**Product**
A floor-standing powered cycle trainer for legs and arms, with electrical muscle stimulation. The rider stays in their own wheelchair.

**Who needs it**
Rehabilitation clinics, and riders at home, for people with paralysed or weak limbs. The machine moves the limbs until the stimulated muscles take over, then resists them.

**Performance**
- Legs: 22 N m lasting, 27 N m peak, up to 55 rpm.
- Arms: 5 N m lasting, 10 N m peak, up to 60 rpm. Legs and arms are trained in turn.
- Six stimulation channels, up to 140 mA.
- Loads: 400 N down on one sole, 100 N down on one hand pin. A limp leg weighs 12 kg, an arm 4 kg.
- Duty: 5 hours a day, 250 days a year, for five years.

**Fit to the rider**
- Pedal radius from 45 mm or less to 110 mm or more.
- Shoes up to 100 mm wide; the shin held upright, with 70 mm of height setting.
- Arm axis near 0.9 m, with 80 mm of height setting.
- Whole machine set for chair height over 60 mm.
- The chair is tied to the machine.
- Clinics' own hand grips clamp onto round pins, 14 mm by at least 40 mm.

**Limits**
- In use, within 1,200 by 600 mm of floor.
- 45 kg at most; one carer moves it.
- Indoors, wiped down daily. Nowhere for fingers to reach a running drive.
- 230 V, 320 W, through a standard IEC C13 lead. IEC 60601-1 applies.
- A stop that no software can override.

**Business**
- 300 a year.
- Build cost under €4,000; all tooling under €60,000.
- Built by a sheet-metal and machining shop: two fitters with hand tools, no assembly line.

**Design reasoning**

**What the loads ask**

The wheelchair carries the rider, so the machine sees limbs only. The hard case is 400 N on one sole at the longest crank. I want some margin over 110 mm, so I take 125 mm, which gives 50 N m. The motor never holds that: above its limit it gives way, which is right for a leg in spasm. Cranks and shaft must survive it.

The drive must turn a limp leg, then be turned by a working one, and pass between the two without a knock. That rules out a worm gear. A planetary gearbox would do, but its backlash rattles at each change of direction. Ribbed belts have none and run quietly.

**Where the arms go**

The arm axis belongs about 250 mm behind the leg axis and 490 mm above it. A boom from the front of the base would cross the space where the knees rise. A column between the knees needs only its own width. I lean it 30° toward the rider and bolt it over the leg crank, between two 3 mm hub plates. The outer tube is 50 mm wide, the thickness of the drive housing.

The inner tube slides 110 mm between its stops. A hand knob holds it by friction alone; left loose, it would let the arm unit slide down until it lands on its stop, and that can trap a hand. So a spring plunger carries the unit. It drops into eight holes along the inner tube, 15 mm apart, and the arm axis moves 105 × cos 30° = 91 mm in steps of 13. The knob takes up the play. Whoever pulls the plunger must bear the arm unit with the other hand: held out, it lets the unit fall. That stays open: a gas spring, not in the model yet, must bear it. Driving the arms from the leg motor would need a belt that changes length with the column. A second, flat motor on top is simpler. The floor under it ends 8 mm short of the cover's sloping front wall; 13 mm shorter, it would leave about 20 mm, and a finger fits through that.

**A thin drive**

Every millimetre of housing pushes the feet apart. At 50 mm thick, the sole centres stand 273 mm apart. The two 6203 crank bearings are then only 38.5 mm between centres, and the near one carries 400 × 155 / 38.5 = 1.6 kN. Its dynamic rating is about 9.5 kN, so its life is (9.5/1.6)³, some 200 million turns. The duty asks for 6,250 h × 60 × 55, or 21 million.

The leg motor gives 0.55 N m at 2,600 rpm. One belt stage from a 20 mm pinion would need a wheel about a metre across, so there are two: 20 to 142 and 32 to 240 mm. On the belt cords that is 45.4 to 1. With 10% lost, the crank gets 0.55 × 45.4 × 0.9 = 22.5 N m, at up to 57 rpm. The crank belt is elastic and needs no tensioner; the motor plate slides to tension the other.

The arms use the same scheme, 14 to 72 twice, or 22.3 to 1. That turns 0.25 N m into 5.0 and a 0.5 N m peak into 10.

There is no brake. The motor resists, and a 100 W resistor on a fan-cooled heat sink burns the energy.

**Cranks and pedals**

The crank bar is 15 by 10 mm. At the innermost screw seat, 400 N at 125 mm bends it with 35 N m and twists it with 38 N m. Adding the peaks gives about 270 MPa. Mild steel would yield; quenched and tempered 42CrMo4 has more than twice that. The shaft is the same steel: at its 15 mm end, with the keyseat cut, I get about 220 MPa.

A block slides on the bar and its dog-point screw drops into one of nine seats, from 37 to 125 mm. A clamp alone could creep; a seat can't. Each pedal turns on one double-row bearing, in a turned housing that is screwed to a folded 4 mm S355 hanger. The sole load bends the hanger with 400 × 66.5 mm = 27 N m across 100 mm of width, about 100 MPa.

The foot shell is moulded polypropylene, open at the toe, 113 mm wide inside. A calf stay pivots beside it and its cuff slides 80 mm.

**Base and stance**

The spine of the base is a pair of laser-cut drive plates on a 40 by 30 mm beam, with a 40 mm rear tube and a front tray for the electrics. Welding pulls thin plates about, so the seats for the bearing flanges are bored in line afterwards.

Four grooved legs set the height in 15 mm steps. The rear tube is 402 mm long, so that the rear legs stand about 27 mm outside the foot shells. A tube 50 mm shorter would leave 2 mm: a bent leg would rub, and a finger, which needs a gap of 25 mm, would be crushed. Two strap retractors on the rear tube tie the chair down. The right one is stowed facing outward, and its hook is lifted over the tube on the way to the chair. Two castors at the front are meant to let one person tip and roll the machine.

With the arm unit raised, 100 N on the rearmost pin acts 268 mm behind the rear feet. With the small share from a loaded pedal, that is 32 N m. The machine's 383 N balances it if its centre of mass lies 85 mm ahead of those feet. Motor, power supply and heat sink sit over 330 mm ahead.

**Skins and tooling money**

Two moulds for half-metre housing panels could take most of the €60,000. Panels, motor covers and arm covers are therefore vacuum-formed ABS with 3° of draft, trimmed afterwards. Moulds go only to small shapes that forming can't give: foot shells, controller case and the fairing behind the column. Frame parts are laser-cut plate and sawn tube. Shafts and pulleys are turned.

Motors, belts, bearings, power supply, retractors, castors, ball mount, touchscreen, column plunger and knobs are bought.

**Wires and the stop**

One 6 mm cable must get from the tray to the arms past two belts. It runs in a welded steel conduit, then lies coiled in the column to allow for the travel. It ends in a socket for the arm unit's plug, so the arm unit lifts off.

The stop button has two contacts. One breaks the loop that feeds the power relay and the stimulator's pulse supply; the other drops an enable line. No processor can hold either. The stimulator's patient side floats behind an isolation barrier, with a 0.5 mm polycarbonate sheet between it and the touchscreen.

**Building and servicing**

Weld, bore and coat the base. Bring in pulleys and belts, then push the shaft through. Fit motor and electrics, clip on the panels, then add hub plates and column. Legs, cranks and finished pedals follow, and the arm unit comes from its own bench.

The price of the thin housing is access. To change the crank belt, the cranks come off with a cycle puller, then column and hub plates, then the panels; last, the bearing flanges come off, the crank shaft is drawn out and the countershaft unscrewed. Whether the job is rare depends on the belt's life, which must be known before release.

**Check against the brief**

- Leg and arm speed: met, up to 57 and 121 rpm. Torque: not shown yet. The 22.5 and 5.0 N m, with peaks of 27 and 10, rest on a guessed 10% loss, with 2% and nothing to spare. That loss and the belts' grip have to be worked out.
- 400 N on a sole: crank, shaft and hanger met as a static load; their fatigue life is to be tested. The single pedal bearing takes a 30 N m tilting load and is to be tested.
- 100 N on a hand pin: arm shaft met, at about 65 MPa. The hold of the column's plunger and knob, and the balance against tipping, are to be tested.
- Duty: crank bearings met. Belts and the small countershaft bearings, which turn seven times as fast, are to be tested, as is the resistor in long braking: at 22 N m and 55 rpm, 114 W reach the motor, and a sum must show that its losses bring this under 100 W.
- Pedal radius: met, 37 to 125 mm.
- Shoe width: met, 113 mm between the walls.
- Shin setting: met, 80 mm. The cuff's hold on an upright shin is to be tested.
- Arm height: met, 848 to 939 mm in eight settings.
- Chair height: met, five steps or 74 mm with the machine's pitch unchanged.
- Chair tied down: two retractors do it; their hold is to be tested.
- Hand pins: met, 14 by 46 mm.
- Floor space: met, about 990 by 560 mm with an empty calf cuff laid back.
- Mass: met, 39 kg. The castors hang 86 mm up, barely ahead of the front feet, so it must tip some 80° to reach them. They have to sit lower and further forward before one carer's tipping is tested.
- Power: not shown yet; the 24 V side asks for at most 11.2 A, or 269 W, so the supply's data sheet must show 84% efficiency or better. The inlet takes a C13 lead.
- Fingers: missed at the arm cranks, otherwise to be tested. The leg drive is closed in. Ahead of the arm unit's floor 21 - 13 = 8 mm stays open and narrows to 4 mm, too little for a finger 12 mm thick. The arm cranks pass the side plates at 58 - 45 = 13 mm; a finger needs 25, so the cranks must move out. The fingers' reach and the arm motor's heat are to be tested.
- Wiping down: to be tested.
- Stimulation, stop and IEC 60601-1: to be tested.
- Build cost and tooling: not costed. Formed skins, laser-cut plate and bought drives serve it. Both need quotes, and the two fitters' hours for 300 a year need a sum, before release.

design.py (build123d, millimetres) builds the pieces and their assembly, and ends with product, the parts list, where each made piece names the folder of its shop programs. Its other words: bodies: what moves as one, the first standing still; joins: how the copies of a body hold; joints: a tree, each at 0 in the pose drawn; stops: copies that meet at the end of a range; couples: gears, screws, belts and cables; cables: drawn only; order: each copy with the way it comes from, and how far; show: about six seconds of the product at work; limbs: a latch, tab or flap that bends as part of its piece; yearly: how many are made in a year; spec: the ratings, loads, sizes and flows of such a product; drives: what moves each axis; tools: tool points with their payload. Part 1 of 5:

FILE: design.py
"""FES cycle ergometer for legs and arms. x runs from the wheelchair to the motor cover, y to the rider's left."""
import functools
import math

from build123d import *


RIGHT, LEFT = SIDES = (-1, 1)
CUT = Mode.SUBTRACT
UP, DOWN = (Align.CENTER, Align.CENTER, Align.MIN), (Align.CENTER, Align.CENTER, Align.MAX)
PITCH = {3: 0.5, 4: 0.7, 5: 0.8, 6: 1, 8: 1.25, 10: 1.5}
CLEAR = {3: 3.4, 4: 4.5, 5: 5.5, 6: 6.6, 8: 9, 10: 11}
SINK = 2.24  # countersunk head, in diameters (ISO 10642)
EDGE = 0.5  # lead-in chamfer
PIN_ROOM = 2.5  # under a pin in a blind hole
TIGHT = 0.01  # a bearing's interference in its seat (M7) and on its shaft (k5)
EASY = 0.02  # its play in a seat where it floats or is bonded (G7)
FIRM, SLIDING = 0.025, 0.01  # where its outer ring turns under the load: the interference in an aluminium seat (P7), and the play on the standing axle (g6)
PRESS = 0.04  # a hub's interference on its shaft (H7/s6), and a plastic plug's in its hole
CLINCH = {4: (5.4, 7.9, 2), 6: (8.7, 11, 4)}  # self-clinching nuts: hole, body, height
THIN_NUT = (8, 13, 4)  # ISO 4035: thread, across flats, height

# Base
TUBE_AT, TUBE_D, TUBE_WALL, TUBE_HALF = (0, 110), 40, 2, 201  # long enough for a finger's room between foot shell and rear leg
BEAM_W, BEAM_H, BEAM_WALL, BEAM_R, BEAM_FROM, BEAM_TO, BEAM_SLOPE = 40, 30, 2, 4, 13, 296, 6
DRIVE_T, SPINE_T = 3, 4
DRIVE_IN = BEAM_W / 2
DRIVE_OUT = DRIVE_IN + DRIVE_T
SPINE_OUT = DRIVE_OUT + SPINE_T
TRAY_Z, TRAY_T, TRAY_X, TRAY_HALF = 114, 3, (297, 504), 194
DECK = TRAY_Z + TRAY_T
LEAN = 11  # the front legs stand four grooves further out than the rear ones
FRONT_FOOT, FRONT_H, FRONT_T = (511, DECK), 92, 8
SPINE_TOP = [(35, 143), (378, 273), (450, 277)]
SPINE_HEEL = (43, 88)
BULKHEAD_AT, BULKHEAD_SLOPE, BULKHEAD_L, BULKHEAD_LIP, SHEET_T = (47, 130), 21, 174, 16, 2
CAP_WAY, CAP_HOLE_AT, HARNESS_D, CROSSING_AT, CROSSING_HOLE, GROMMET_WALL = 121, 18, 6, (338, 167), 16, 2

# Legs
ROD_D, ROD_L, ROD_TOP = 18, 200, 222
GROOVE_FIRST, GROOVE_STEP, GROOVES, GROOVE_W, GROOVE_D = 35, 15, 10, 6, 15
CLAMP_H, CLAMP_D, CLAMP_W, CLAMP_WALL, CLAMP_R = 50, 40, 35, 4, 6  # its walls bear on the lands between the grooves
FRONT_GROOVE, REAR_GROOVE, FRONT_LEG_Y, REAR_LEG_X = 2, 6, 186, -50
BAR_H, BAR_T, BAR_SCREWS = 50, 5, (-13, 13)
COLLAR_SEAT, COLLAR_D, COLLAR_H = 22, 28, 4
PLUG_L, PLUG_RIM, PLUG_THREAD, PLUG_PIN, PLUG_PIN_HOLE = 58, 8, 17, 13, 5.1
RETRACTOR_Y, SADDLE_TOP, SADDLE_W, SADDLE_L, SWIVEL = 157, 25, 28, 25, {RIGHT: -80, LEFT: 180}
SWIVEL_D, SWIVEL_FLOOR, SWIVEL_PLAY, RETRACTOR_TAB, SPOOL_AT = 16, 8, 0.3, 4, (62, 26)
CASTOR_Y, CASTOR_HOLES, CASTOR_REACH, CASTOR_DROP, WHEEL_D = 135, 19, 46, 50, 56

# Leg drive
CRANK_AT, COUNTER_AT, MOTOR_AT = (80, 396), (293, 287), (410, 190)  # for belts that lie 952 and 584 long
PJ, PH = (2.34, 5, 2.25, 1.6, 1.2), (1.6, 8, 1.35, 1.2, 0.8)  # ISO 9982: pitch, ribs, groove depth, thickness of the back, height of the cords over the rim
RIB_ROOT, RIB_RELIEF = 0.5, 0.15  # a groove's root: its width, and how far it goes straight down past the flanks to clear the rib's tip
CRANK_PULLEY_D, COUNTER_SMALL_D, COUNTER_LARGE_D, MOTOR_PULLEY_D = 240, 32, 142, 20
BELT_Y, RIM_W = 8.5, 14
PULLEY_HOLES, PULLEY_HOLE_R, PULLEY_HOLE_D, INDEX_R = 12, 62, 25, 88
DRIVE_R, FLANGE_HUB_D, FLANGE_D, FLANGE_BOSS_D, FLANGE_PLAY = 108, 48, 136, 90, 0.02  # the flanges' spigots sit in seats that are bored in line (H7/g6)
B6203, B3003, B6901 = (17, 24.4, 40, 12), (17, 22.8, 35, 14), (12, 15.8, 24, 6)  # bore, inner ring, outside, width
BEARING_IN, BEARING_FLOAT, CRANK_IN, CRANK_OUT, CRANK_BORE = 14, 1.5, 31, 51, 15
PAD_W, PAD_T, MOTOR_TAKE_UP = 28, 4, 14
MOTOR_D, MOTOR_L, MOTOR_SHAFT, MOTOR_PCD, MOTOR_EARS, MOTOR_PLATE_T, MOTOR_WINDOW = 80, 135, 10, 45, 54, 4, 70
SENSOR_H, SENSOR_HOLES = 19, 5
KEY_6, KEY_5 = (6, 16, 3.5, "A"), (5, 14, 3, "A")  # DIN 6885: width, length, depth in the shaft, round or square ends
LEG_CRANK_KEY, ARM_CRANK_KEY = (5, 12, 3, "B"), (4, 10, 2.5, "B")

# Drive housing
HOUSING_R, HOUSING_HALF, PANEL_DEEP, PANEL_EDGE, PANEL_SKIN, SKIN, FORM_DRAFT = 136, 25, 13, 7, 1.85, 2, 3
HOUSING_FROM, HOUSING_TO, TOP_BLEND, LOW_BLEND = 41, 271, (11, 80), (27, 50)
DIMPLES, DIMPLE_R, DIMPLE_BALL, DIMPLE_DEEP = [18 + 22.5 * k for k in range(16)], 116, 16, 0.8
STRIP_W, STRIP_T, STRIP_IN, STRIP_GAP = 30, 1.5, 2.05, (80, 112)
STRIP_FRONT, STRIP_REAR, GLUE_LINE = 270, 100, 0.1
# On the housing's front slope, s runs up from the counter pulley's axis and n out from it
LIP_SHOULDER, LIP_SLOT, LIP_END = -124, -101, -67  # s
CONDUIT_D, CONDUIT_WALL, CONDUIT_R, SLEEVE_BORE, BOOT, END_BUSH = 10, 1, 20, 9.4, (18, 48, 18), (14, 18, 10)  # each sleeve: across, long, on the tube
CONDUIT = [(-133, 94, 0), (-106, 94, 0), (-76, 72, 0), (36, 72, 14), (120, 60, CONDUIT_D / 2 - DRIVE_IN), (270, 60, CONDUIT_D / 2 - DRIVE_IN)]  # s, n, y: left of the motor belt, then right of the crank belt
NOSE_W, NOSE_WALL, NOSE_S, NOSE_BROW, NOSE_HEEL, NOSE_CHEEK, NOSE_EDGE, NOSE_GAP, NOSE_LIP = 43, 2, -196, (-17, 551), (-29, 471), 517, 4, 0.5, 482
PANEL_CLIPS, CLIP_WINDOW, PANEL_CLIP_T = [((390, 288), -36), ((262, 378), -36), ((205, 232), -26)], (18, 6), 4
HUB_R, HUB_T, HUB_SCREW_R, HUB_SCREWS, HUB_SLOT, NECK_TOP = 85, 3, 60, (8, 116, 188, 296), 18, 584
HUB_PIN_D, HUB_PIN_L, HUB_PIN_COLLAR, HUB_PIN_SEAT, HUB_PIN_HOLE = 6, 12, 6.6, 6.5, 6.1  # pressed in flush and coated over

# Motor covers
COVER_OUT, COVER_SKIN, COVER_EDGE, COVER_RISE = 200, 2.5, 7, 12
COVER_PROFILE = [(290, TRAY_Z), (292, 143, 8), (390, 289, 60), (491, 205, 25), (509, TRAY_Z)]
BLOCK_X, BLOCK_W, BLOCK_D, BLOCK_H = (325, 486), 20, 16, 20
INNER_BLOCK_Y, INNER_BLOCK_D, INNER_BLOCK_SCREW = 45, 24, 15
INLET_AT, INLET_W, INLET_H, SWITCH_AT, SWITCH_HOLE = (453, 136), 27, 31, (407, 137), 12.2
INLET_PLATE, INLET_Y = (392, 474, 42), 190

# Electrics
BOARD_AT, BOARD_W, BOARD_L, BOARD_T, BOARD_R, BOARD_INSET, STANDOFF_D, STANDOFF_H = (348, -105), 66, 144, 1.6, 2, 4.5, 4.2, 10
SUPPLY_AT, SUPPLY, SUPPLY_HOLES = (359, 98), (86, 130, 43), (60, 100)
PLUG_X, PLUG_H, PLUGS = 25, 8, {"supply": 53, "arm supply": 32, "motor": 20, "brake": 8, "sensors": -8, "cooling": -24, "arm signals": -46}
COOLER_AT, COOLER_W, COOLER_H, COOLER_HOLES, FAN_H = (442, 70), 60, 75, 50, 25
RESISTOR_UP, RESISTOR, RESISTOR_HOLES = 51, (47.5, 65, 24, 88), (37, 35)  # wide, long, high, over its terminals
VENT_W, VENT_L, GRILLE_STEP, GRILLE = 8, 45, 11, (36, 54, 54, 54, 36)
EARTH_AT, EARTH_TAG_T, EARTH_TAG_L = (484, 166), 0.8, 14

# Column: s runs up it from the mouth of the outer tube, p across it toward the front
COLUMN_TOP, COLUMN_LEAN, COLUMN_FOOT_Z = (-45, 747), 30, 537
OUTER, INNER, SPIGOT = (40, 50, 2, 4), (35, 45, 2, 3.5), (30, 40, 4, 6)  # deep, wide, wall, corner
COLUMN_BOLTS, COLUMN_SCREW, NUT_PLATE_T = [(-8, -199), (7, -226)], (-9, -219), 8
BOSS_S, BOSS_H, BOSS_W, BOSS_OUT, BOSS_WAY = -40, 20, 22, 16, -30  # low, so that the calf stay passes the knob
INNER_FROM, COLUMN_RANGE, STOP_S, STOP_THREAD, STOP_WING = -135, (-48, 62), BOSS_S - BOSS_H, 5, 6
PLUNGER_S, PLUNGER_HOLE, PLUNGER_PULL, PLUNGER_NUT, PLUNGER_SETTINGS = -60, 5.5, 4, (10, 16, 8), range(-45, 61, 15)  # the nut: thread, across flats, height
SPIGOT_FROM, ARM_KNOB_S, ARM_KNOB_HOLE, SPIGOT_WINDOW = 25, 70, 11, (38, 38, 5.5)
COUPLING_S, COUPLING = 5, (7.5, 16, 13)  # the arm unit's plug and socket

# Arm unit: u runs along its floor from the rear, v square to it
ARM_AT, ARM_TILT = (-236, 859), -13
ARM_CRANK_AT, ARM_COUNTER_AT, ARM_MOTOR_AT = (56, 42), (135, 42), (212, 40)
ARM_IN, ARM_PLATE_T, FLOOR_T, FLOOR_U, SIDE_T = 36, 4, 3, (7, 311), 3  # the floor leaves no room for a finger at the cover's front wall
ARM_OUT = ARM_IN + ARM_PLATE_T
ARM_SKIN_OUT = ARM_OUT + SKIN
ARM_LARGE_D, ARM_SMALL_D, ARM_BELT_Y = 72, 14, (-22, 8)
ARM_MOTOR_D, ARM_MOTOR_L, ARM_MOTOR_SHAFT, ARM_MOTOR_SHOULDER, ARM_MOTOR_PCD, ARM_MOTOR_THREAD, ARM_MOTOR_Y = 68, 45, 6, 8, 36, 3, -11
BRACKET_T, BRACKET_W, BRACKET_FOOT, BRACKET_SCREWS = 3, 56, 20, [(-18, 14), (18, 14)]  # the foot ends 5 short of the arm plate, clear of its weld
ARM_PLATE = [(24, FLOOR_T), (268, FLOOR_T), (228, 64, 20), (24, 64, 26)]
ARM_COVER = [(-2, -30), (-2, 103, 57), (240, 82, 40), (352, -30)]
ARM_EDGE, ARCHES = 10, [(43, 3), (24, 6)]
SIDE_WALL = [(0, 22), (146, 54)]
SIDE_PLATE = [(0, 0, 2), (294, 0, 1), (188, 97, 3), (214, 138, 9), (198, 151, 9), (152, 108, 8), (*SIDE_WALL[1], 6), (*SIDE_WALL[0], 2)]
SIDE_SCREWS, SCREEN_BAR_AT, SCREEN_BAR_D, SHAFT_WINDOW = [(94, 28), (216, 46)], (199, 136), 20, 28
ARM_INDEX_R, ARM_INDEX_ANGLE = 27, -60
ARM_CRANK_R, ARM_CRANK_IN, ARM_CRANK_T, ARM_CRANK_ANGLE, GRIP_D, GRIP_L = 98, 58, 16, 0, 14, 46
STOP_U, STOP_Y, PANEL_HOLE, SOCKET_AT, OUTLET_AT, OUTLET_D = 44, -19, 16, (266, 15), (205, -18), 4

# Screen mount and controller
BALL_D, BALL_STEM, STEM_ANGLE, MOUNT_L, MOUNT_LEAN = 25, 31, 20, 140, 9
CASE_W, CASE_H, CASE_R, CASE_BACK, CASE_RIM, CASE_CROWN, CASE_WALL, MOULD_DRAFT = 130, 126, 12, 33, 15, 24, 2.5, 2
CASE_POSE, BALL_BASE_AT, BALL_REACH, BALL_HOLES = (16, 5, 6), (0, -30), 28, 19
CASE_SCREWS, POCKET_DEEP = [(x, y) for x in (-56, 56) for y in (-14, 47)], 22
CASE_NOTCH_Y, CASE_RECESS, RESET_AT, RESET_D = -46, (40, 3), (28, 30), 2.5
SCREEN, SCREEN_Y, SCREEN_Z = (98, 76, 9), 4, 44
INSULATOR, INSULATOR_Y = (102, 68, 0.5), -10
STIM, STIM_INSET, STIM_Z = (88, 100), 4.5, 17
STIM_Y, STIM_PLUGS = 4, {"data": (22, 44), "screen": (-15, 44), "electrodes": (0, -44)}
DSUB_AT, ANTENNA_AT, STIM_SOCKET_Z = (0, 24), (50, -31), 21

# Cranks and pedals: the pedal's own frame has its origin on the pivot
CRANK_ANGLE, PEDAL_R, CRANK_L, CRANK_BAR, CRANK_HUB_D, CRANK_BLEND = 120, 81, 144, (15, 10), 28, 8
SEAT_STEP, SEATS, SEAT_D, SEAT_DEEP = 11, 9, 5.6, 2  # seats for the dog point of the block's screw, from the largest radius inward
PULLER = (22, 1, 4)  # the thread for a cycle crank puller, M22x1: diameter, pitch, depth
CRANK_CAP, PEDAL_BLOCK_D, BLOCK_IN, PEDAL_IN, HANGER_IN, HANGER_T = (21, 5.5), 38, 33, 52, 68, 4
PEDAL_HOUSING_D, PEDAL_SCREW_R, PEDAL_SCREWS = 50, 21.5, (150, 270, 30)
PEDAL_TILT, SOLE, SHELL_WALL = {RIGHT: -5, LEFT: 18}, -56, 3.5
SHELL_Y, SHELL_HEEL, SHELL_TOE, HEEL_R, TOE_R = (76.5, 196.5), -115, (127, 98), 50, 350  # the heel passes over the retractor, the outer wall inside the rear leg
SHELL_SIDE = [(-190, -18), (-104, 3, 20), (-74, 53, 25), (-19, 57, 40), (105, 15, 12), (129, -58)]
SOLE_SCREWS, WALL_SCREW, WALL_WASHER = [(x, y) for x in (-45, 29) for y in (102, 172)], (-18, 33), (4.3, 12, 1)
TREADS, TREAD_FIRST, TREAD_STEP, TREAD_L, TREAD_W, TREAD_H = 4, -62, 43, 34, 90, 0.8
STAY_AT, STAY_W, STAY_T, STAY_L, STAY_BACK, STAY_PIN, STAY_BUSH_FLATS = (-44, 40), 22, 6, 214, 158, 24, 16
CUFF_RANGE, CUFF_AT, KNOB_BEHIND, GUIDE_STEP, CUFF_SCREWS = (180, 260), {RIGHT: 232, LEFT: 210}, 78, 20, (-10, 10)
SLIDER_HEAD, SLIDER_EYE_D, SLIDER_EYE_Y = (64, 32), 22, 17
CUFF_L, CUFF_T, CUFF_FLAT, CUFF_BEND, CUFF_WING, CUFF_CORNER, FOAM_T = 76, 4, 26, (42, 50), 22, 16, 8
STRAP_W, STRAP_T, INSTEP_RIVET, HEEL_RIVET_Z, RIVET_SPREAD, RIVET_IN = 38, 2, (58, -5), -11, 8, 10


# Geometry

def polar(r, angle, about=(0, 0)):
    return about[0] + r * math.cos(math.radians(angle)), about[1] + r * math.sin(math.radians(angle))


def bearing_of(a, b):
    return math.degrees(math.atan2(b[1] - a[1], b[0] - a[0]))


def turned_by(point, angle, about=(0, 0)):
    return polar(point[1], angle + 90, polar(point[0], angle, about))


def outline(corners):
    """A polygon; a third number rounds that corner."""
    marks = []
    for a, b, c in zip(corners[-1:] + corners[:-1], corners, corners[1:] + corners[:1]):
        here = Vector(*b[:2])
        u, v = (Vector(*a[:2]) - here).normalized(), (Vector(*c[:2]) - here).normalized()
        half = math.radians(u.get_angle(v)) / 2
        if len(b) == 2:
            marks.append([here])
        else:
            marks.append([here + u * (b[2] / math.tan(half)), here + (u + v).normalized() * (b[2] / math.sin(half) - b[2]), here + v * (b[2] / math.tan(half))])
    edges = []
    for mark, after in zip(marks, marks[1:] + marks[:1]):
        edges += [Edge.make_three_point_arc(*mark)] if len(mark) == 3 else []
        edges += [Edge.make_line(mark[-1], after[0])] if (mark[-1] - after[0]).length > 1e-6 else []
    return facing_up(edges)


def facing_up(edges):
    face = Face(Wire(edges))
    return face if face.normal_at().Z > 0 else Face(Wire([edge.reversed() for edge in edges[::-1]]))


def walk(steps, start=(0, 0), heading=0, shift=0):
    """Straights and (angle, radius) turns, shifted to the left: the edges, and where and how they end."""
    edges, here = [], polar(shift, heading + 90, start)
    for step in steps:
        if isinstance(step, tuple):
            hand = math.copysign(90, step[0])
            radius = step[1] - shift * hand / 90
            centre = polar(radius, heading + hand, here)
            there = polar(radius, heading - hand + step[0], centre)
            edges.append(Edge.make_three_point_arc(here, polar(radius, heading - hand + step[0] / 2, centre), there))
            heading += step[0]
        else:
            there = polar(step, heading, here)
            edges.append(Edge.make_line(here, there))
        here = there
    return edges, here, heading


def band(steps, t, start=(0, 0), heading=0):
    """The edge view of a bent strip; its thickness lies left of the path."""
    (under, a, _), (over, b, _) = walk(steps, start, heading), walk(steps, start, heading, t)
    return facing_up([*under, Edge.make_line(a, b), *over, Edge.make_line(start, polar(t, heading + 90, start))])


def stepped(start, *lands, ends=EDGE, bore=False):
    """Corners (diameter, z) of a row of (diameter, z of its end), with the edges at both ends chamfered."""
    points = []
    for d, end in lands:
        points += [(d, start), (d, end)]
        start = end
    (d0, z0), (d1, z1), by = points[0], points[-1], 2 * ends * (1 if bore else -1)
    return [(d0 + by, z0), (d0, z0 + ends), *points[1:-1], (d1, z1 - ends), (d1 + by, z1)] if ends else points


def half_section(outside, inside=None):
    inside = inside or [(0, outside[0][1]), (0, outside[-1][1])]
    return Plane.XZ * outline([(d / 2, z) for d, z in outside + inside[::-1]])


def rib_places(belt, middle):
    return [middle + (k - (belt[1] - 1) / 2) * belt[0] for k in range(belt[1])]


def rib_widths(belt):
    """Half widths of a 40 degree groove at its root and at its mouth."""
    return RIB_ROOT / 2, RIB_ROOT / 2 + (belt[2] - RIB_RELIEF) * math.tan(math.radians(20))


def ribs(belt, d, middle):
    root, mouth = rib_widths(belt)
    wall = [(d / 2, mouth), (d / 2 - belt[2] + RIB_RELIEF, root), (d / 2 - belt[2], root)]
    return [Plane.XZ * outline([(r, z - w) for r, w in wall] + [(r, z + w) for r, w in wall[::-1]]) for z in rib_places(belt, middle)]


def tapped(d, depth, through=False):
    """A thread at each current location, down its z; a blind one is drilled three pitches deeper."""
    Cylinder(d / 2, depth, align=DOWN, mode=CUT)
    if not through:
        Cylinder(round(d - PITCH[d], 1) / 2, depth + 3 * PITCH[d], align=DOWN, mode=CUT)


def countersunk(d, t):
    Cylinder(CLEAR[d] / 2, t, align=DOWN, mode=CUT)
    Cone(CLEAR[d] / 2, SINK * d / 2, (SINK * d - CLEAR[d]) / 2, align=DOWN, mode=CUT)


def keyway_top(key, d):
    return d / 2 - key[2] + key[0] + 0.3


def keyway(key, d, z0, z1):
    with Locations((0, keyway_top(key, d) / 2, z0)):
        Box(key[0], keyway_top(key, d), z1 - z0, align=UP, mode=CUT)


def key_place(key, d, z):
    return Plane((0, d / 2 - key[2], z), x_dir=(0, 0, 1), z_dir=(0, 1, 0)).location


def keyseat_length(key):
    return key[1] + key[0] * (key[3] == "B")


def keyseat(key, d, z):
    with BuildSketch(mode=Mode.PRIVATE) as seat:
        SlotOverall(keyseat_length(key), key[0])
    extrude(key_place(key, d, z) * seat.sketch, key[0], mode=CUT)


def box_section(deep, wide, wall, r):
    with BuildSketch(mode=Mode.PRIVATE) as section:
        RectangleRounded(deep, wide, r)
        RectangleRounded(deep - 2 * wall, wide - 2 * wall, r - wall, mode=CUT)
    return section.sketch


def angle_section(t, foot, high):
    """An L with its outer corner at the origin, bent at a radius of one thickness."""
    return outline([(0, 0, 2 * t), (foot, 0), (foot, t), (t, t, t), (t, high), (0, high)])


def facing(origin, z, x=None):
    return Plane(origin, x_dir=x, z_dir=z).location


def side(y, at=(0, 0), angle=0, out=RIGHT):
    """A frame in the side view: its x at that angle above forward, its z toward the side named."""
    (cx, cz) = polar(1, angle)
    return facing((at[0], y, at[1]), (0, out, 0), (cx, 0, cz))


def upright(at, angle=0, y=0):
    """The product's own axes, pitched nose up by the angle."""
    return Pos(at[0], y, at[1]) * Rot(0, -angle, 0)


def on_column(p, s):
    return turned_by((p, s), COLUMN_LEAN, COLUMN_TOP)


def on_front(ahead, up):
    return turned_by((ahead, up), LEAN, FRONT_FOOT)


def on_slope(s, n):
    return turned_by((s, -n), SLOPE, COUNTER_AT)


def off_slope(at):
    """The s and n of a place."""
    s, n = turned_by((at[0] - COUNTER_AT[0], at[1] - COUNTER_AT[1]), -SLOPE)
    return s, -n


FLIP = Rot(180, 0, 0)
SLOPE = HOUSING_FROM + 90 + TOP_BLEND[0]
COS_LEAN = math.cos(math.radians(LEAN))
KNOB_Z = {g: ROD_TOP - (GROOVE_FIRST + g * GROOVE_STEP) * COS_LEAN for g in (FRONT_GROOVE, REAR_GROOVE)}
BAR_UP = (KNOB_Z[FRONT_GROOVE] - on_front(BAR_T + CLAMP_D / 2, 0)[1]) / COS_LEAN
FRONT_TOP = on_front(0, FRONT_H)
COUNTER_WAY, MOTOR_WAY = bearing_of(CRANK_AT, COUNTER_AT), bearing_of(COUNTER_AT, MOTOR_AT)
MOTOR_SCREWS = [polar(k * MOTOR_EARS, MOTOR_WAY, MOTOR_AT) for k in (-1, 1)]
HUB_NUTS = [polar(HUB_SCREW_R, a, CRANK_AT) for a in HUB_SCREWS]
HUB_MIRROR = HUB_SCREWS[0] + HUB_SCREWS[1]
HUB_PIN_AT = polar(HUB_SCREW_R, HUB_MIRROR / 2, CRANK_AT)
SENSOR_AT = polar(INDEX_R, -90, CRANK_AT)
SENSOR_SCREWS = [(SENSOR_AT[0] + k * SENSOR_HOLES, SENSOR_AT[1]) for k in (-1, 1)]
MITRE = COLUMN_LEAN - ARM_TILT
FLOOR_S = (turned_by((ARM_AT[0] - COLUMN_TOP[0], ARM_AT[1] - COLUMN_TOP[1]), -ARM_TILT)[1]) / math.cos(math.radians(MITRE))
FOOT_S = (COLUMN_FOOT_Z - COLUMN_TOP[1]) / math.cos(math.radians(COLUMN_LEAN))
COLUMN_U = turned_by((on_column(0, FLOOR_S)[0] - ARM_AT[0], on_column(0, FLOOR_S)[1] - ARM_AT[1]), -ARM_TILT)[0]


# Welded base

def make_rear_tube():
    with BuildPart() as tube:
        Cylinder(TUBE_D / 2, 2 * TUBE_HALF)
        Cylinder(TUBE_D / 2 - TUBE_WALL, 2 * TUBE_HALF, mode=CUT)
        with Locations(*[(0, 0, s * RETRACTOR_Y) for s in SIDES]):
            Cylinder(CLEAR[10] / 2, 2 * TUBE_D, rotation=(90, 0, 0), mode=CUT)
            Cylinder(SWIVEL_D / 2, TUBE_D, rotation=(-90, 0, 0), align=UP, mode=CUT)
    return tube.part


def make_beam():
    with BuildPart() as beam:
        extrude(Plane.YZ.offset(BEAM_FROM) * box_section(BEAM_W, BEAM_H, BEAM_WALL, BEAM_R), BEAM_TO - BEAM_FROM)
        Cylinder(TUBE_D / 2, 2 * BEAM_W, rotation=(90, 0, 0), mode=CUT)
    return beam.part


def make_spine_plate():
    with BuildPart() as plate:
        extrude(outline([(*SPINE_HEEL, 2), (TRAY_X[0], DECK), FRONT_FOOT, (*FRONT_TOP, 10), (*SPINE_TOP[2], 3), (*SPINE_TOP[1], 60), (*SPINE_TOP[0], 2)]), SPINE_T)
        with Locations(MOTOR_AT):
            Hole(MOTOR_WINDOW / 2)
        with Locations(CROSSING_AT):
            Hole(CROSSING_HOLE / 2 + GROMMET_WALL)
        with Locations(*[(*at, SPINE_T) for at in MOTOR_SCREWS]):
            tapped(6, SPINE_T, through=True)  # tapped as one with the drive plate after welding, 7 deep in all
    return plate.part


DRIVE_TAIL = [turned_by(p, BEAM_SLOPE, TUBE_AT) for p in ((46, 22), (46, -11), (BEAM_TO - 12, -11))]
DRIVE_WINDOWS = [((215, 345), 80), ((335, 175), 50), ((270, 198), 40)]


def make_drive_plate():
    with BuildPart() as plate:
        with BuildSketch():
            add(outline([DRIVE_TAIL[0], DRIVE_TAIL[1], DRIVE_TAIL[2], (TRAY_X[0] + 6, DECK), FRONT_FOOT, (*FRONT_TOP, 10), (448, 276), (430, 272, 10),
                         polar(DRIVE_R, 55, CRANK_AT), polar(DRIVE_R, 255, CRANK_AT), (228, 205, 10)]))
            with Locations(CRANK_AT):
                Circle(DRIVE_R)
                Circle(FLANGE_HUB_D / 2, mode=CUT)
            with Locations(COUNTER_AT):
                Circle(14 / 2, mode=CUT)
            with Locations(*[Location(at, angle) for at, angle in PANEL_CLIPS]):
                Rectangle(*CLIP_WINDOW, mode=CUT)
            for at, d in [(MOTOR_AT, MOTOR_WINDOW), *DRIVE_WINDOWS]:
                with Locations(at):
                    Circle(d / 2, mode=CUT)
        extrude(amount=DRIVE_T)
        with Locations(*HUB_NUTS):
            Hole(CLINCH[6][0] / 2)
        with Locations(*[(*at, DRIVE_T) for at in MOTOR_SCREWS]):
            tapped(6, DRIVE_T, through=True)
        with Locations(HUB_PIN_AT):
            Hole(HUB_PIN_HOLE / 2)
        with Locations(*[(*at, DRIVE_T) for at in SENSOR_SCREWS]):
            countersunk(3, DRIVE_T)
    return plate.part


def make_axle_pad():
    with BuildPart() as pad:
        with BuildSketch():
            RectangleRounded(PAD_W, PAD_W, 4)
            Circle(CLEAR[5] / 2, mode=CUT)
        extrude(amount=PAD_T)
    return pad.part


def grid(at, w, l):
    return [(at[0] + i * w / 2, at[1] + j * l / 2) for i in (-1, 1) for j in (-1, 1)]


BOARD_HOLES = grid((0, 0), BOARD_W - 2 * BOARD_INSET, BOARD_L - 2 * BOARD_INSET)
STANDOFFS = [(BOARD_AT[0] + x, BOARD_AT[1] + y) for x, y in BOARD_HOLES]
SUPPLY_SCREWS = grid(SUPPLY_AT, *SUPPLY_HOLES)
COOLER_SCREWS = grid(COOLER_AT, COOLER_HOLES, COOLER_HOLES)
COVER_IN = SPINE_OUT + 0.3
REAR_TAPER, FRONT_TAPER = (abs(b[0] - a[0]) / (b[1] - a[1]) for a, b in (COVER_PROFILE[:2], COVER_PROFILE[:-3:-1]))
COVER_WAY = Vector(-COVER_RISE * FRONT_TAPER, COVER_OUT - COVER_IN, COVER_RISE)  # the right cover's profile runs inward along this
REAR_SKEW = COVER_RISE * (FRONT_TAPER + REAR_TAPER) / COVER_WAY.Y
REAR_WALL = COVER_PROFILE[0][0] + COVER_SKIN * math.hypot(1, REAR_TAPER) + TRAY_T * REAR_TAPER - REAR_SKEW * (COVER_OUT - INNER_BLOCK_Y)
FRONT_WALL = COVER_PROFILE[-1][0] - COVER_SKIN * math.hypot(1, FRONT_TAPER) - TRAY_T * FRONT_TAPER
INNER_BLOCKS = [Pos(x, s * INNER_BLOCK_Y, DECK) * Rot(0, 0, -90 - s * math.degrees(skew)) for s in SIDES for x, skew in ((REAR_WALL, REAR_SKEW), (FRONT_WALL - INNER_BLOCK_D, 0))]
BLOCK_Y = COVER_OUT - COVER_SKIN / math.cos(math.radians(FORM_DRAFT)) - BLOCK_D
BLOCK_SCREW = 6
COVER_SCREWS = [(x, s * (BLOCK_Y + BLOCK_SCREW)) for s in SIDES for x in BLOCK_X] + [tuple((block * Pos(0, INNER_BLOCK_SCREW)).position)[:2] for block in INNER_BLOCKS]
VENTS = [(x, y) for x in range(412, 490, 14) for y in (-140, -80, 135)]


def make_tray():
    """The fan draws air in by the vents and blows it out through the grille under the heat sink."""
    with BuildPart() as tray:
        with BuildSketch():
            with Locations((sum(TRAY_X) / 2, 0)):
                RectangleRounded(TRAY_X[1] - TRAY_X[0], 2 * TRAY_HALF, 8)
            with Locations(*VENTS):
                SlotOverall(VENT_L, VENT_W, rotation=90, mode=CUT)
            for k, length in enumerate(GRILLE, -2):
                with Locations((COOLER_AT[0] + k * GRILLE_STEP, COOLER_AT[1])):
                    SlotOverall(length, VENT_W, rotation=90, mode=CUT)
        extrude(amount=TRAY_T)
        for spots, d in ((STANDOFFS, STANDOFF_D), (SUPPLY_SCREWS, CLEAR[3]), ([EARTH_AT], 4), (COVER_SCREWS + COOLER_SCREWS, CLEAR[4])):
            with Locations(*spots):
                Hole(d / 2)
    return tray.part


def make_bulkhead():
    with BuildPart() as plate:
        extrude(Plane.YZ * angle_section(SHEET_T, BULKHEAD_L, BULKHEAD_LIP), BEAM_W / 2, both=True)
    return plate.part


FRONT_HOLES = [(BAR_UP + k, 0) for k in BAR_SCREWS]


def make_front_plate():
    with BuildPart() as plate:
        with Locations((2, 0)):
            Box(FRONT_H - 10, BEAM_W, FRONT_T, align=(Align.MIN, Align.CENTER, Align.MIN))
        with Locations(*FRONT_HOLES):
            Hole(8 / 2)
    return plate.part


def make_inlet_plate():
    with BuildPart() as plate:
        with BuildSketch():
            add(outline([(INLET_PLATE[0], DECK), (INLET_PLATE[1], DECK), (INLET_PLATE[1], DECK + INLET_PLATE[2], 3), (INLET_PLATE[0], DECK + INLET_PLATE[2], 3)]))
            with Locations(INLET_AT):
                Rectangle(INLET_W, INLET_H, mode=CUT)  # IEC 60320 C14 snap-in cut-out
            with Locations(SWITCH_AT):
                Circle(SWITCH_HOLE / 2, mode=CUT)
        extrude(amount=SHEET_T)
    return plate.part


# Legs

CASTOR_SCREWS = [(0, s * CASTOR_Y + k * CASTOR_HOLES) for s in SIDES for k in (-1, 1)]


def make_front_bar():
    with BuildPart() as bar:
        with BuildSketch():
            RectangleRounded(BAR_H, 2 * FRONT_LEG_Y + CLAMP_W, 3)
            with Locations(*[(k, 0) for k in BAR_SCREWS]):
                Circle(CLEAR[8] / 2, mode=CUT)
        extrude(amount=BAR_T)
        with Locations(*CASTOR_SCREWS):
            Hole(5 / 2)
    return bar.part


REAR_CLAMP_AT = (REAR_LEG_X, KNOB_Z[REAR_GROOVE])
END_CLAMP = turned_by((REAR_CLAMP_AT[0] - TUBE_AT[0], REAR_CLAMP_AT[1] - TUBE_AT[1]), -LEAN)


def make_end_plate():
    x, y = END_CLAMP
    with BuildPart() as plate:
        with BuildSketch():
            Circle(TUBE_D / 2)
            add(outline([(0, TUBE_D / 2), (x + CLAMP_W / 2 + 5, y + 25, 10), (x - CLAMP_W / 2, y + 25, 3), (x - CLAMP_W / 2, y - 25, 3), (x + CLAMP_W / 2 + 5, y - 25, 10), (0, -TUBE_D / 2)]))
            Circle(CLEAR[8] / 2, mode=CUT)
        extrude(amount=BAR_T)
        with Locations((PLUG_PIN, 0)):
            Hole(PLUG_PIN_HOLE / 2)
    return plate.part


PLUG = stepped(-PLUG_L, (TUBE_D - 2 * TUBE_WALL - 0.3, 0), (TUBE_D, PLUG_RIM))
PLUG_PIN_DEEP = 11


def make_tube_plug():
    with BuildPart() as plug:
        revolve(half_section(PLUG), Axis.Z)
        with Locations((0, 0, PLUG_RIM)):
            tapped(8, PLUG_THREAD)
        with Locations((PLUG_PIN, 0, PLUG_RIM)):
            Cylinder(5 / 2, PLUG_PIN_DEEP + PIN_ROOM, align=DOWN, mode=CUT)
        with Locations(facing((0, SWIVEL_FLOOR, RETRACTOR_Y - TUBE_HALF), (0, 1, 0))):
            Cylinder(CLEAR[10] / 2, 2 * TUBE_D, mode=CUT)
            Cylinder(SWIVEL_D / 2, TUBE_D, align=UP, mode=CUT)
    return plug.part


def make_left_tube_plug():
    with BuildPart() as plug:
        add(mirror(make_tube_plug(), Plane.XZ, mode=Mode.PRIVATE))
    return plug.part


ROD_HOLE = ROD_D + 0.5


def make_leg_clamp():
    with BuildPart() as clamp:
        extrude(Plane.XZ * box_section(CLAMP_D, CLAMP_H, CLAMP_WALL, CLAMP_R), CLAMP_W / 2, both=True)
        Hole(ROD_HOLE / 2)
        Cylinder(COLLAR_SEAT / 2, CLAMP_H, align=UP, mode=CUT)
        with Locations(Plane.YZ.offset(CLAMP_D / 2)):
            tapped(8, CLAMP_WALL, through=True)
    return clamp.part


ROD = stepped(0, (ROD_D, ROD_L), ends=1)
ROD_GROOVES = [ROD_L - GROOVE_FIRST - k * GROOVE_STEP for k in range(GROOVES)]
FOOT_THREAD = 18


def make_leg():
    with BuildPart() as leg:
        revolve(half_section(ROD), Axis.Z)
        with BuildSketch(Plane.XZ):
            with Locations(*[(ROD_D / 2, z) for z in ROD_GROOVES]):
                Rectangle(ROD_D - GROOVE_D, GROOVE_W)
        revolve(axis=Axis.Z, mode=CUT)
        with Locations(FLIP):
            tapped(10, FOOT_THREAD)
    return leg.part


SADDLE_HOLE = SWIVEL_D + 0.5


def saddle_outline():
    with BuildSketch(mode=Mode.PRIVATE) as shape:
        add(outline([(-SADDLE_W / 2, 16), (SADDLE_W / 2, 16), (SADDLE_W / 2, SADDLE_TOP), (-SADDLE_W / 2, SADDLE_TOP)]))
        Circle(TUBE_D / 2, mode=CUT)
    return shape.sketch


def make_saddle():
    with BuildPart() as saddle:
        extrude(saddle_outline(), SADDLE_L)
        with Locations((0, SADDLE_TOP, SADDLE_L / 2)):
            Cylinder(SADDLE_HOLE / 2, TUBE_D, rotation=(90, 0, 0), mode=CUT)
    return saddle.part


SWIVEL_TOP = SADDLE_TOP + RETRACTOR_TAB + SWIVEL_PLAY
SWIVEL_BUSH = (stepped(SWIVEL_FLOOR, (SWIVEL_D - 0.05, SWIVEL_TOP), ends=0.3), stepped(SWIVEL_FLOOR, (10.5, SWIVEL_TOP), ends=0.3, bore=True))


def make_swivel_bush():
    """It dowels the plug to the tube, and lets the bolt be tight while the retractor turns."""
    with BuildPart() as bush:
        revolve(half_section(*SWIVEL_BUSH), Axis.Z)
    return bush.part


# Leg drive: z of the turning pieces is the product's y

BEARING_OUT = BEARING_IN + B6203[3]
FLOATING_IN = BEARING_IN - BEARING_FLOAT  # the right bearing is bonded in its flange, the left one floats in its own
FLANGE = (stepped(BEARING_IN, (FLANGE_HUB_D - FLANGE_PLAY, DRIVE_OUT), (FLANGE_D, HOUSING_HALF), (FLANGE_BOSS_D - 0.4, HOUSING_HALF + HUB_T)),
          stepped(BEARING_IN, (B6203[2] + EASY, BEARING_OUT), (33, BEARING_OUT + 0.5), (20, HOUSING_HALF + HUB_T), bore=True))
FLANGE_HOLES = [polar(HUB_SCREW_R, a + 90 - HUB_MIRROR / 2) for a in (*HUB_SCREWS, HUB_MIRROR / 2)]


def make_bearing_flange():
    with BuildPart() as flange:
        revolve(half_section(*FLANGE), Axis.Z)
        with Locations(*FLANGE_HOLES):
            Hole(CLEAR[6] / 2)
    return flange.part


WEB = (BELT_Y - RIM_W / 2, BELT_Y - 2)
SHAFT_END, END_THREAD = CRANK_OUT - CRANK_CAP[1] - 0.5, 14
LEG_SHAFT = stepped(-SHAFT_END, (CRANK_BORE + PRESS, -CRANK_IN), (B6203[0] + TIGHT, -BEARING_IN), (19.98, WEB[1]), (24, FLOATING_IN), (B6203[0] + TIGHT, CRANK_IN), (CRANK_BORE + PRESS, SHAFT_END))
CRANK_KEY_Z = SHAFT_END - LEG_CRANK_KEY[1] / 2
LEG_KEYS = [(LEG_CRANK_KEY, CRANK_BORE, -CRANK_KEY_Z), (KEY_6, 20, -3.5), (LEG_CRANK_KEY, CRANK_BORE, CRANK_KEY_Z)]


def shaft(profile, keys, thread=0):
    with BuildPart() as piece:
        revolve(half_section(profile), Axis.Z)
        for key in keys:
            keyseat(*key)
        if thread:
            with Locations(Pos(0, 0, profile[-1][1]), Pos(0, 0, profile[0][1]) * FLIP):
                tapped(thread, END_THREAD)
    return piece.part


def make_leg_shaft():
    return shaft(LEG_SHAFT, LEG_KEYS, 6)


PULLEY_HUB_D, PULLEY_HUB_END, PULLEY_SET_Z = 40, -13, -6
CRANK_PULLEY = (stepped(PULLEY_HUB_END, (PULLEY_HUB_D, WEB[0]), (CRANK_PULLEY_D, BELT_Y + RIM_W / 2)),
                [*stepped(PULLEY_HUB_END, (20, WEB[1]), bore=True), *stepped(WEB[1], (CRANK_PULLEY_D - 14, BELT_Y + RIM_W / 2), ends=0)])
MAGNET_D, MAGNET_H, MAGNET_HOLE = 6, 3, 6.1


def make_crank_pulley():
    with BuildPart() as pulley:
        revolve(half_section(*CRANK_PULLEY), Axis.Z)
        revolve(ribs(PJ, CRANK_PULLEY_D, BELT_Y), Axis.Z, mode=CUT)
        with PolarLocations(PULLEY_HOLE_R, PULLEY_HOLES):
            Hole(PULLEY_HOLE_D / 2)
        keyway(KEY_6, 20, PULLEY_HUB_END, WEB[1])
        with Locations(facing((PULLEY_HUB_D / 2, 0, PULLEY_SET_Z), (1, 0, 0))):
            tapped(5, PULLEY_HUB_D / 2, through=True)
        with Locations((INDEX_R, 0)):
            Hole(MAGNET_HOLE / 2)
    return pulley.part


COUNTER_HALF, COUNTER_SEAT = BELT_Y + RIM_W / 2, 9
COUNTER_PULLEY = (stepped(-COUNTER_HALF, (COUNTER_LARGE_D, RIM_W - COUNTER_HALF), (COUNTER_SMALL_D, COUNTER_HALF)),
                  stepped(-COUNTER_HALF, (B6901[2] - FIRM, -COUNTER_SEAT), (20, COUNTER_SEAT), (B6901[2] - FIRM, COUNTER_HALF), bore=True))
COUNTER_HOLES, COUNTER_HOLE_R = 8, 46


def make_counter_pulley():
    with BuildPart() as pulley:
        revolve(half_section(*COUNTER_PULLEY), Axis.Z)
        revolve(ribs(PJ, COUNTER_LARGE_D, -BELT_Y) + ribs(PJ, COUNTER_SMALL_D, BELT_Y), Axis.Z, mode=CUT)
        with PolarLocations(COUNTER_HOLE_R, COUNTER_HOLES):
            Hole(PULLEY_HOLE_D / 2)
    return pulley.part


AXLE_HALF, AXLE_THREAD = DRIVE_IN - PAD_T, 9
SEAT_12 = B6901[0] + TIGHT
AXLE = stepped(-AXLE_HALF, (B6901[0] - SLIDING, -COUNTER_SEAT), (15, COUNTER_SEAT), (B6901[0] - SLIDING, AXLE_HALF))


def make_counter_axle():
    with BuildPart() as axle:
        revolve(half_section(AXLE), Axis.Z)
        with Locations(Pos(0, 0, AXLE_HALF), Pos(0, 0, -AXLE_HALF) * FLIP):
            tapped(5, AXLE_THREAD)
    return axle.part


MOTOR_FACE = SPINE_OUT + MOTOR_PLATE_T
MOTOR_PULLEY = (stepped(-RIM_W / 2 - 10, (22, -RIM_W / 2), (MOTOR_PULLEY_D, RIM_W / 2)), stepped(-RIM_W / 2 - 10, (MOTOR_SHAFT, RIM_W / 2), bore=True))
ARM_PINION_HUB = 5
ARM_MOTOR_PULLEY = (stepped(-RIM_W / 2 - ARM_PINION_HUB, (16, -RIM_W / 2), (ARM_SMALL_D, RIM_W / 2)), stepped(-RIM_W / 2 - ARM_PINION_HUB, (ARM_MOTOR_SHAFT, RIM_W / 2), bore=True))
MOTOR_SET, ARM_MOTOR_SET = (4, -RIM_W / 2 - 5), (3, -(RIM_W + ARM_PINION_HUB) / 2)  # thread, place


def pinion(profile, belt, d, screw):
    with BuildPart() as pulley:
        revolve(half_section(*profile), Axis.Z)
        revolve(ribs(belt, d, 0), Axis.Z, mode=CUT)
        hub = profile[0][1][0] / 2
        with Locations(facing((hub, 0, screw[1]), (1, 0, 0))):
            tapped(screw[0], hub, through=True)
    return pulley.part


def make_motor_pulley():
    return pinion(MOTOR_PULLEY, PJ, MOTOR_PULLEY_D, MOTOR_SET)


MOTOR_HOLES = [polar(MOTOR_PCD / 2, 45 + 90 * k) for k in range(4)]
MOTOR_PILOT = 25


def make_motor_plate():
    with BuildPart() as plate:
        with BuildSketch():
            add(outline([(MOTOR_EARS + 26, 0, 12), (0, 54, 36), (-MOTOR_EARS - 26, 0, 12), (0, -54, 36)]))
            with Locations((-MOTOR_EARS, 0), (MOTOR_EARS, 0)):
                SlotCenterToCenter(MOTOR_TAKE_UP, CLEAR[6], mode=CUT)
            Circle(MOTOR_PILOT / 2 + 0.15, mode=CUT)
            with Locations(*MOTOR_HOLES):
                Circle(CLEAR[5] / 2, mode=CUT)
        extrude(amount=MOTOR_PLATE_T)
    return plate.part


def ribbed_belt(belt, large, small, span):
    """From the large pulley at the origin to the small one on x."""
    slant = math.degrees(math.asin((large - small) / 2 / span))
    root, mouth = rib_widths(belt)
    half, rib = belt[0] * belt[1] / 2, belt[2] - 0.4
    tip = mouth - rib * math.tan(math.radians(20))
    corners = [(0, -half), *[p for z in rib_places(belt, 0) for p in ((0, z - mouth), (-rib, z - tip), (-rib, z + tip), (0, z + mouth))], (0, half), (belt[3], half), (belt[3], -half)]
    section = Plane.XZ * outline(corners)
    with BuildPart() as loop:
        revolve(Rot(0, 0, 90 - slant) * Pos(large / 2, 0) * section, Axis.Z, 180 + 2 * slant)
        extrude(Rot(0, 0, 90 - slant) * Pos(large / 2, 0) * section, span * math.cos(math.radians(slant)), dir=polar(1, -slant))
        revolve(Pos(span, 0) * Rot(0, 0, slant - 90) * Pos(small / 2, 0) * section, Axis((span, 0, 0), (0, 0, 1)), 180 - 2 * slant)
        extrude(Rot(0, 0, slant - 90) * Pos(large / 2, 0) * section, span * math.cos(math.radians(slant)), dir=polar(1, slant))
    return loop.part


# Drive housing

KINK = 3  # straight between two bends
TOP_RUN = [KINK, TOP_BLEND, 345]
LOW_RUN = [KINK, (-LOW_BLEND[0], LOW_BLEND[1]), 190]
PANEL_TRIM = [(x, z + 0.5) for x, z in SPINE_TOP]
PANEL_HOLE_D = FLANGE_D + 0.6
PANEL_OUT, FORM_TAPER = DRIVE_OUT + PANEL_SKIN, math.tan(math.radians(FORM_DRAFT))


def housing_outline(inset):
    start = polar(HOUSING_R, HOUSING_FROM, CRANK_AT)
    top, a, _ = walk(TOP_RUN, start, HOUSING_FROM - 90, -inset)
    rest, b, _ = walk([(HOUSING_TO - HOUSING_FROM, HOUSING_R), *LOW_RUN], start, HOUSING_FROM + 90, inset)
    return facing_up([*top, *rest, Edge.make_line(a, b)])


def dish(face, depth, edge, draft=FORM_DRAFT):
    """A drafted block on a face, rounded round its top."""
    with BuildPart(mode=Mode.PRIVATE) as block:
        extrude(face, depth, taper=draft)
        fillet(block.faces().sort_by(Axis.Z)[-1].edges(), edge)
    return block.part


@functools.cache
def panel_body(inset):
    return dish(housing_outline(inset), PANEL_DEEP - inset, PANEL_EDGE - inset)


def panel_trim():
    """What is cut away along the spine's top edge."""
    tail, knee, head = PANEL_TRIM
    return outline([tail, (480, tail[1]), polar(30, bearing_of(knee, head), head), (*knee, 60)])


def make_right_panel():
    with BuildPart() as panel:
        add(panel_body(0))
        add(panel_body(PANEL_SKIN), mode=CUT)
        extrude(panel_trim(), PANEL_DEEP, mode=CUT)
        with Locations(CRANK_AT):
            Hole(PANEL_HOLE_D / 2)
        with Locations(*[(*polar(DIMPLE_R, a, CRANK_AT), PANEL_DEEP - DIMPLE_DEEP + DIMPLE_BALL / 2) for a in DIMPLES]):
            Sphere(DIMPLE_BALL / 2, rotation=(90, 0, 0), mode=CUT)
    return panel.part

def make_left_panel():
    with BuildPart() as panel:
        add(mirror(make_right_panel(), Plane.YZ, mode=Mode.PRIVATE))
    return panel.part


def make_panel_clip():
    """An arrowhead, bonded to the panel by its foot. Its two arms snap behind the drive plate; their backs slope at 35 degrees, so a pull on the panel frees them."""
    half, stem, tip = CLIP_WINDOW[0] / 2, 2.5, 17
    corners = [(half - 0.2, 0), (half - 0.2, 1.6), (stem, 1.6), (stem, tip - 4), (stem + 0.8, tip - 4), (half - 1.9, 2.4), (half - 0.1, 2.4), (half - 0.1, DRIVE_T - 0.1), (half + 0.6, DRIVE_T + 0.9), (4, tip)]
    with BuildPart() as clip:
        extrude(outline(corners + [(-x, y) for x, y in corners[::-1]]), PANEL_CLIP_T)
    return clip.part


STRIP_R = HOUSING_R - STRIP_IN
# The front strip runs forward with its thickness outward, the rear strip rearward with its thickness inward.
FRONT_STRIP = [KINK, (HOUSING_FROM - STRIP_GAP[0], STRIP_R - STRIP_T), KINK, (TOP_BLEND[0], TOP_BLEND[1] + STRIP_IN + STRIP_T), STRIP_FRONT]
FRONT_STRIP_AT = polar(-KINK, STRIP_GAP[0] - 90, polar(STRIP_R - STRIP_T, STRIP_GAP[0], CRANK_AT))
REAR_STRIP = [KINK, (HOUSING_TO - STRIP_GAP[1], STRIP_R), KINK, (-LOW_BLEND[0], LOW_BLEND[1] + STRIP_IN), STRIP_REAR]


def strip(steps, t, w, holes=()):
    """A bent strip that starts along x; holes are (diameter, distance from the start or, if negative, from the end, y)."""
    _, end, heading = walk(steps)
    with BuildPart() as piece:
        extrude(Plane.XZ * band(steps, t), w / 2, both=True)
        for d, at, y in holes:
            with Locations(Pos(at, y, 0) if at > 0 else upright(polar(at, heading, end), heading, y)):
                Cylinder(d / 2, 2 * t + 1, mode=CUT)
    return piece.part


def make_front_strip():
    return strip(FRONT_STRIP, STRIP_T, STRIP_W)


def make_rear_strip():
    return strip(REAR_STRIP, STRIP_T, STRIP_W)


CAP_FROM, CAP_BEND = on_front(-2, FRONT_H - 4), (SLOPE - CAP_WAY, 2 * SHEET_T)
LIP_N = off_slope(walk(FRONT_STRIP, FRONT_STRIP_AT, STRIP_GAP[0] - 90)[1])[1] - GLUE_LINE
CAP_RUN = (LIP_N - off_slope(walk([CAP_BEND], CAP_FROM, CAP_WAY)[1])[1]) / math.sin(math.radians(CAP_BEND[0]))
LIP_FROM = off_slope(walk([CAP_RUN, CAP_BEND], CAP_FROM, CAP_WAY)[1])[0]


def lip_outline():
    """From the fold: as wide as the cap, then as narrow as the strip that ends on it, and forked round the conduit."""
    shoulder, slot, end = (s - LIP_FROM for s in (LIP_SHOULDER, LIP_SLOT, LIP_END))
    half = [(0, BEAM_W / 2), (shoulder, BEAM_W / 2), (shoulder, STRIP_W / 2, 1), (end, STRIP_W / 2, 2)]
    with BuildSketch(mode=Mode.PRIVATE) as shape:
        add(outline(half + [(x, -y, *r) for x, y, *r in half[::-1]]))
        with Locations((end, 0)):
            SlotOverall(2 * (end - slot), CONDUIT_D + 0.2, mode=CUT)
    return shape.sketch


def make_front_cap():
    """Its lip runs on under the front strip, and closes the housing round the conduit."""
    with BuildPart() as plate:
        extrude(Plane.XZ * band([CAP_RUN, CAP_BEND], SHEET_T), BEAM_W / 2, both=True)
        extrude(upright(*walk([CAP_RUN, CAP_BEND])[1:]) * lip_outline(), SHEET_T)
        with Locations((CAP_HOLE_AT, 0)):
            Cylinder(HARNESS_D / 2 + GROMMET_WALL, SHEET_T, align=UP, mode=CUT)
    return plate.part


CONDUIT_WAY = [Vector(x, y, z) for (x, z), y in [*[(on_slope(s, n), y) for s, n, y in CONDUIT], (on_column(0, FOOT_S), 0)]]


def make_harness_conduit():
    """A steel tube that takes the harness past both belts, from outside the housing into the column's foot."""
    with BuildPart() as tube:
        with BuildLine() as centre:
            FilletPolyline(*CONDUIT_WAY, radius=CONDUIT_R)
        with BuildSketch(Plane(CONDUIT_WAY[0], z_dir=CONDUIT_WAY[1] - CONDUIT_WAY[0])):
            Circle(CONDUIT_D / 2)
            Circle(CONDUIT_D / 2 - CONDUIT_WALL, mode=CUT)
        sweep(path=centre.line)
    return tube.part


def nose_body(inset):
    foot = on_column(-OUTER[0] / 2 - GLUE_LINE - inset, FOOT_S - 12)
    top = on_column(-OUTER[0] / 2 - GLUE_LINE - inset, NOSE_S - inset)
    with BuildPart(mode=Mode.PRIVATE) as lump:
        extrude(Plane.XZ * outline([foot, top, (NOSE_BROW[0] + inset, NOSE_BROW[1] - inset, 5), (NOSE_HEEL[0] + inset, NOSE_HEEL[1])]), NOSE_W, both=True)
        for s in SIDES:
            split(bisect_by=Plane((0, s * (NOSE_W / 2 - inset), NOSE_CHEEK), z_dir=(0.12, -s, -0.16)))
            split(bisect_by=Plane((0, s * (NOSE_W / 2 - inset), NOSE_HEEL[1]), z_dir=(0, -s, -0.012)))
        back = [face for face in lump.faces() if abs(face.normal_at().Y) < 0.1 and face.normal_at().X < 0]
        fillet([edge for face in back for edge in face.edges() if abs(edge.center().Y) > 1], NOSE_EDGE - inset)
    return lump.part


def nose_seat():
    """The rims of both panels, and the gap over them."""
    r, rim = HOUSING_R + NOSE_GAP, PANEL_OUT - PANEL_DEEP
    edge = r - PANEL_DEEP * FORM_TAPER
    with BuildPart(mode=Mode.PRIVATE) as seat:
        revolve(Plane.XZ * outline([(0, -PANEL_OUT), (edge, -PANEL_OUT, PANEL_EDGE), (r, -rim), (r, rim), (edge, PANEL_OUT, PANEL_EDGE), (0, PANEL_OUT)]), Axis.Z)
        Cylinder(r - 1.6, 4 * NOSE_W)
    return side(0, CRANK_AT, -90) * seat.part


def make_nose():
    """The fairing behind the column's foot; it is bonded to the column, and comes off the panels with it."""
    with BuildPart() as nose:
        add(nose_body(0))
        add(nose_body(NOSE_WALL), mode=CUT)
        add(nose_seat(), mode=CUT)
        split(bisect_by=Plane.XY.offset(NOSE_LIP))  # a blunt heel, which fills in the mould
    return nose.part


COLUMN_HOLES = [(at, 8) for at in COLUMN_BOLTS] + [(COLUMN_SCREW, 4)]


def make_hub_plate():
    def neck(p, z):
        x = on_column(p, 0)[0] + (on_column(p, 0)[1] - z) * math.tan(math.radians(COLUMN_LEAN))
        return x, z

    half = OUTER[0] / 2
    with BuildPart() as plate:
        with BuildSketch():
            with Locations(CRANK_AT):
                Circle(HUB_R)
            add(outline([(*neck(-half, NECK_TOP), 3), (*neck(-half, 500), 14), polar(HUB_R - 1, 104, CRANK_AT), CRANK_AT, polar(HUB_R, 33, CRANK_AT), (*neck(half, NECK_TOP), 3)]))
            with Locations(CRANK_AT):
                Circle(FLANGE_BOSS_D / 2, mode=CUT)
                for a in HUB_SCREWS:
                    SlotArc(Edge.make_three_point_arc(*[polar(HUB_SCREW_R, a + 2 - k * HUB_SLOT / 2) for k in range(3)]), CLEAR[6], mode=CUT)
            for at, d in COLUMN_HOLES:
                with Locations(on_column(*at)):
                    Circle(CLEAR[d] / 2, mode=CUT)
        extrude(amount=HUB_T)
        with Locations(HUB_PIN_AT):
            Hole(HUB_PIN_SEAT / 2)  # for the pin that keeps the column from turning in the slots
    return plate.part


# Motor covers: built as the right one stands, with z from the floor

@functools.cache
def cover_body(inset, past=0):
    """The cover's outside, or the room in it; past carries it on below and beyond its open sides."""
    drop = 45
    corners = [(COVER_PROFILE[0][0] - drop * REAR_TAPER, TRAY_Z - drop), *COVER_PROFILE[1:-1], (COVER_PROFILE[-1][0] + drop * FRONT_TAPER, TRAY_Z - drop)]
    face = outline(corners)
    face = Face(face.outer_wire().offset_2d(-inset)) if inset else face
    slope = math.radians(FORM_DRAFT)
    with BuildPart(mode=Mode.PRIVATE) as block:
        add(Solid.extrude(Pos(0, -COVER_OUT, 0) * Pos(-0.1 * COVER_WAY) * (Plane.XZ * face), 1.3 * COVER_WAY))
        split(bisect_by=Plane((0, inset / math.cos(slope) - COVER_OUT, TRAY_Z), z_dir=(0, math.cos(slope), -math.sin(slope))))
        fillet(block.faces().sort_by(Axis.Y)[0].edges().filter_by(lambda e: e.center().Z > TRAY_Z - 20), COVER_EDGE - inset)
        split(bisect_by=Plane.XY.offset(TRAY_Z - past))
        split(bisect_by=Plane((0, past - COVER_IN, COVER_PROFILE[2][1]), z_dir=(0, -1, -past / 250)))
    return block.part


def make_right_motor_cover():
    with BuildPart() as cover:
        add(cover_body(0))
        add(cover_body(COVER_SKIN, 1), mode=CUT)
    return cover.part


NOTCH_W, NOTCH_TOP, NOTCH_R = INLET_W + 6, INLET_AT[1] + INLET_H / 2 + 4, 3.5


def cover_openings():
    with BuildSketch(mode=Mode.PRIVATE) as openings:
        with Locations((INLET_AT[0], (TRAY_Z - 10 + NOTCH_TOP) / 2)):
            RectangleRounded(NOTCH_W, NOTCH_TOP - TRAY_Z + 10, NOTCH_R)
        with Locations(SWITCH_AT):
            Circle(PANEL_HOLE / 2)
    return openings.sketch


def make_left_motor_cover():
    with BuildPart() as cover:
        add(mirror(make_right_motor_cover(), Plane.XZ, mode=Mode.PRIVATE))
        extrude(Plane.XZ.offset(-COVER_OUT) * cover_openings(), 10, mode=CUT)
    return cover.part


BLOCK_PILOT = (3.2, 14)
BLOCK_SECTION = [(0, 0), (BLOCK_D - TRAY_T * FORM_TAPER, 0), (BLOCK_D - (TRAY_T + BLOCK_H) * FORM_TAPER, BLOCK_H), (0, BLOCK_H)]
INNER_BLOCK_SECTION = [(0, 0), (INNER_BLOCK_D, 0), (INNER_BLOCK_D - BLOCK_H * FRONT_TAPER, BLOCK_H), (BLOCK_H * REAR_TAPER, BLOCK_H)]


def screw_block(section, at):
    with BuildPart() as block:
        extrude(Plane.YZ * outline(section), BLOCK_W / 2, both=True)
        with Locations((0, at, 0)):
            Cylinder(BLOCK_PILOT[0] / 2, BLOCK_PILOT[1], align=UP, mode=CUT)
    return block.part


def make_cover_block():
    return screw_block(BLOCK_SECTION, BLOCK_SCREW)


def make_inner_cover_block():
    """One bevel fits a cover's rear wall, the other its front wall."""
    return screw_block(INNER_BLOCK_SECTION, INNER_BLOCK_SCREW)


# Column: x is p, z is s

CORNER = (INNER[0] / 2 - INNER[3], INNER[3] - INNER[1] / 2)  # centre of the radius at the inner tube's front right corner
BOSS_FACE = polar(BOSS_OUT, BOSS_WAY, CORNER)


def mitre_plane(s, angle):
    return Plane((0, 0, s), z_dir=(math.sin(math.radians(angle)), 0, math.cos(math.radians(angle))))
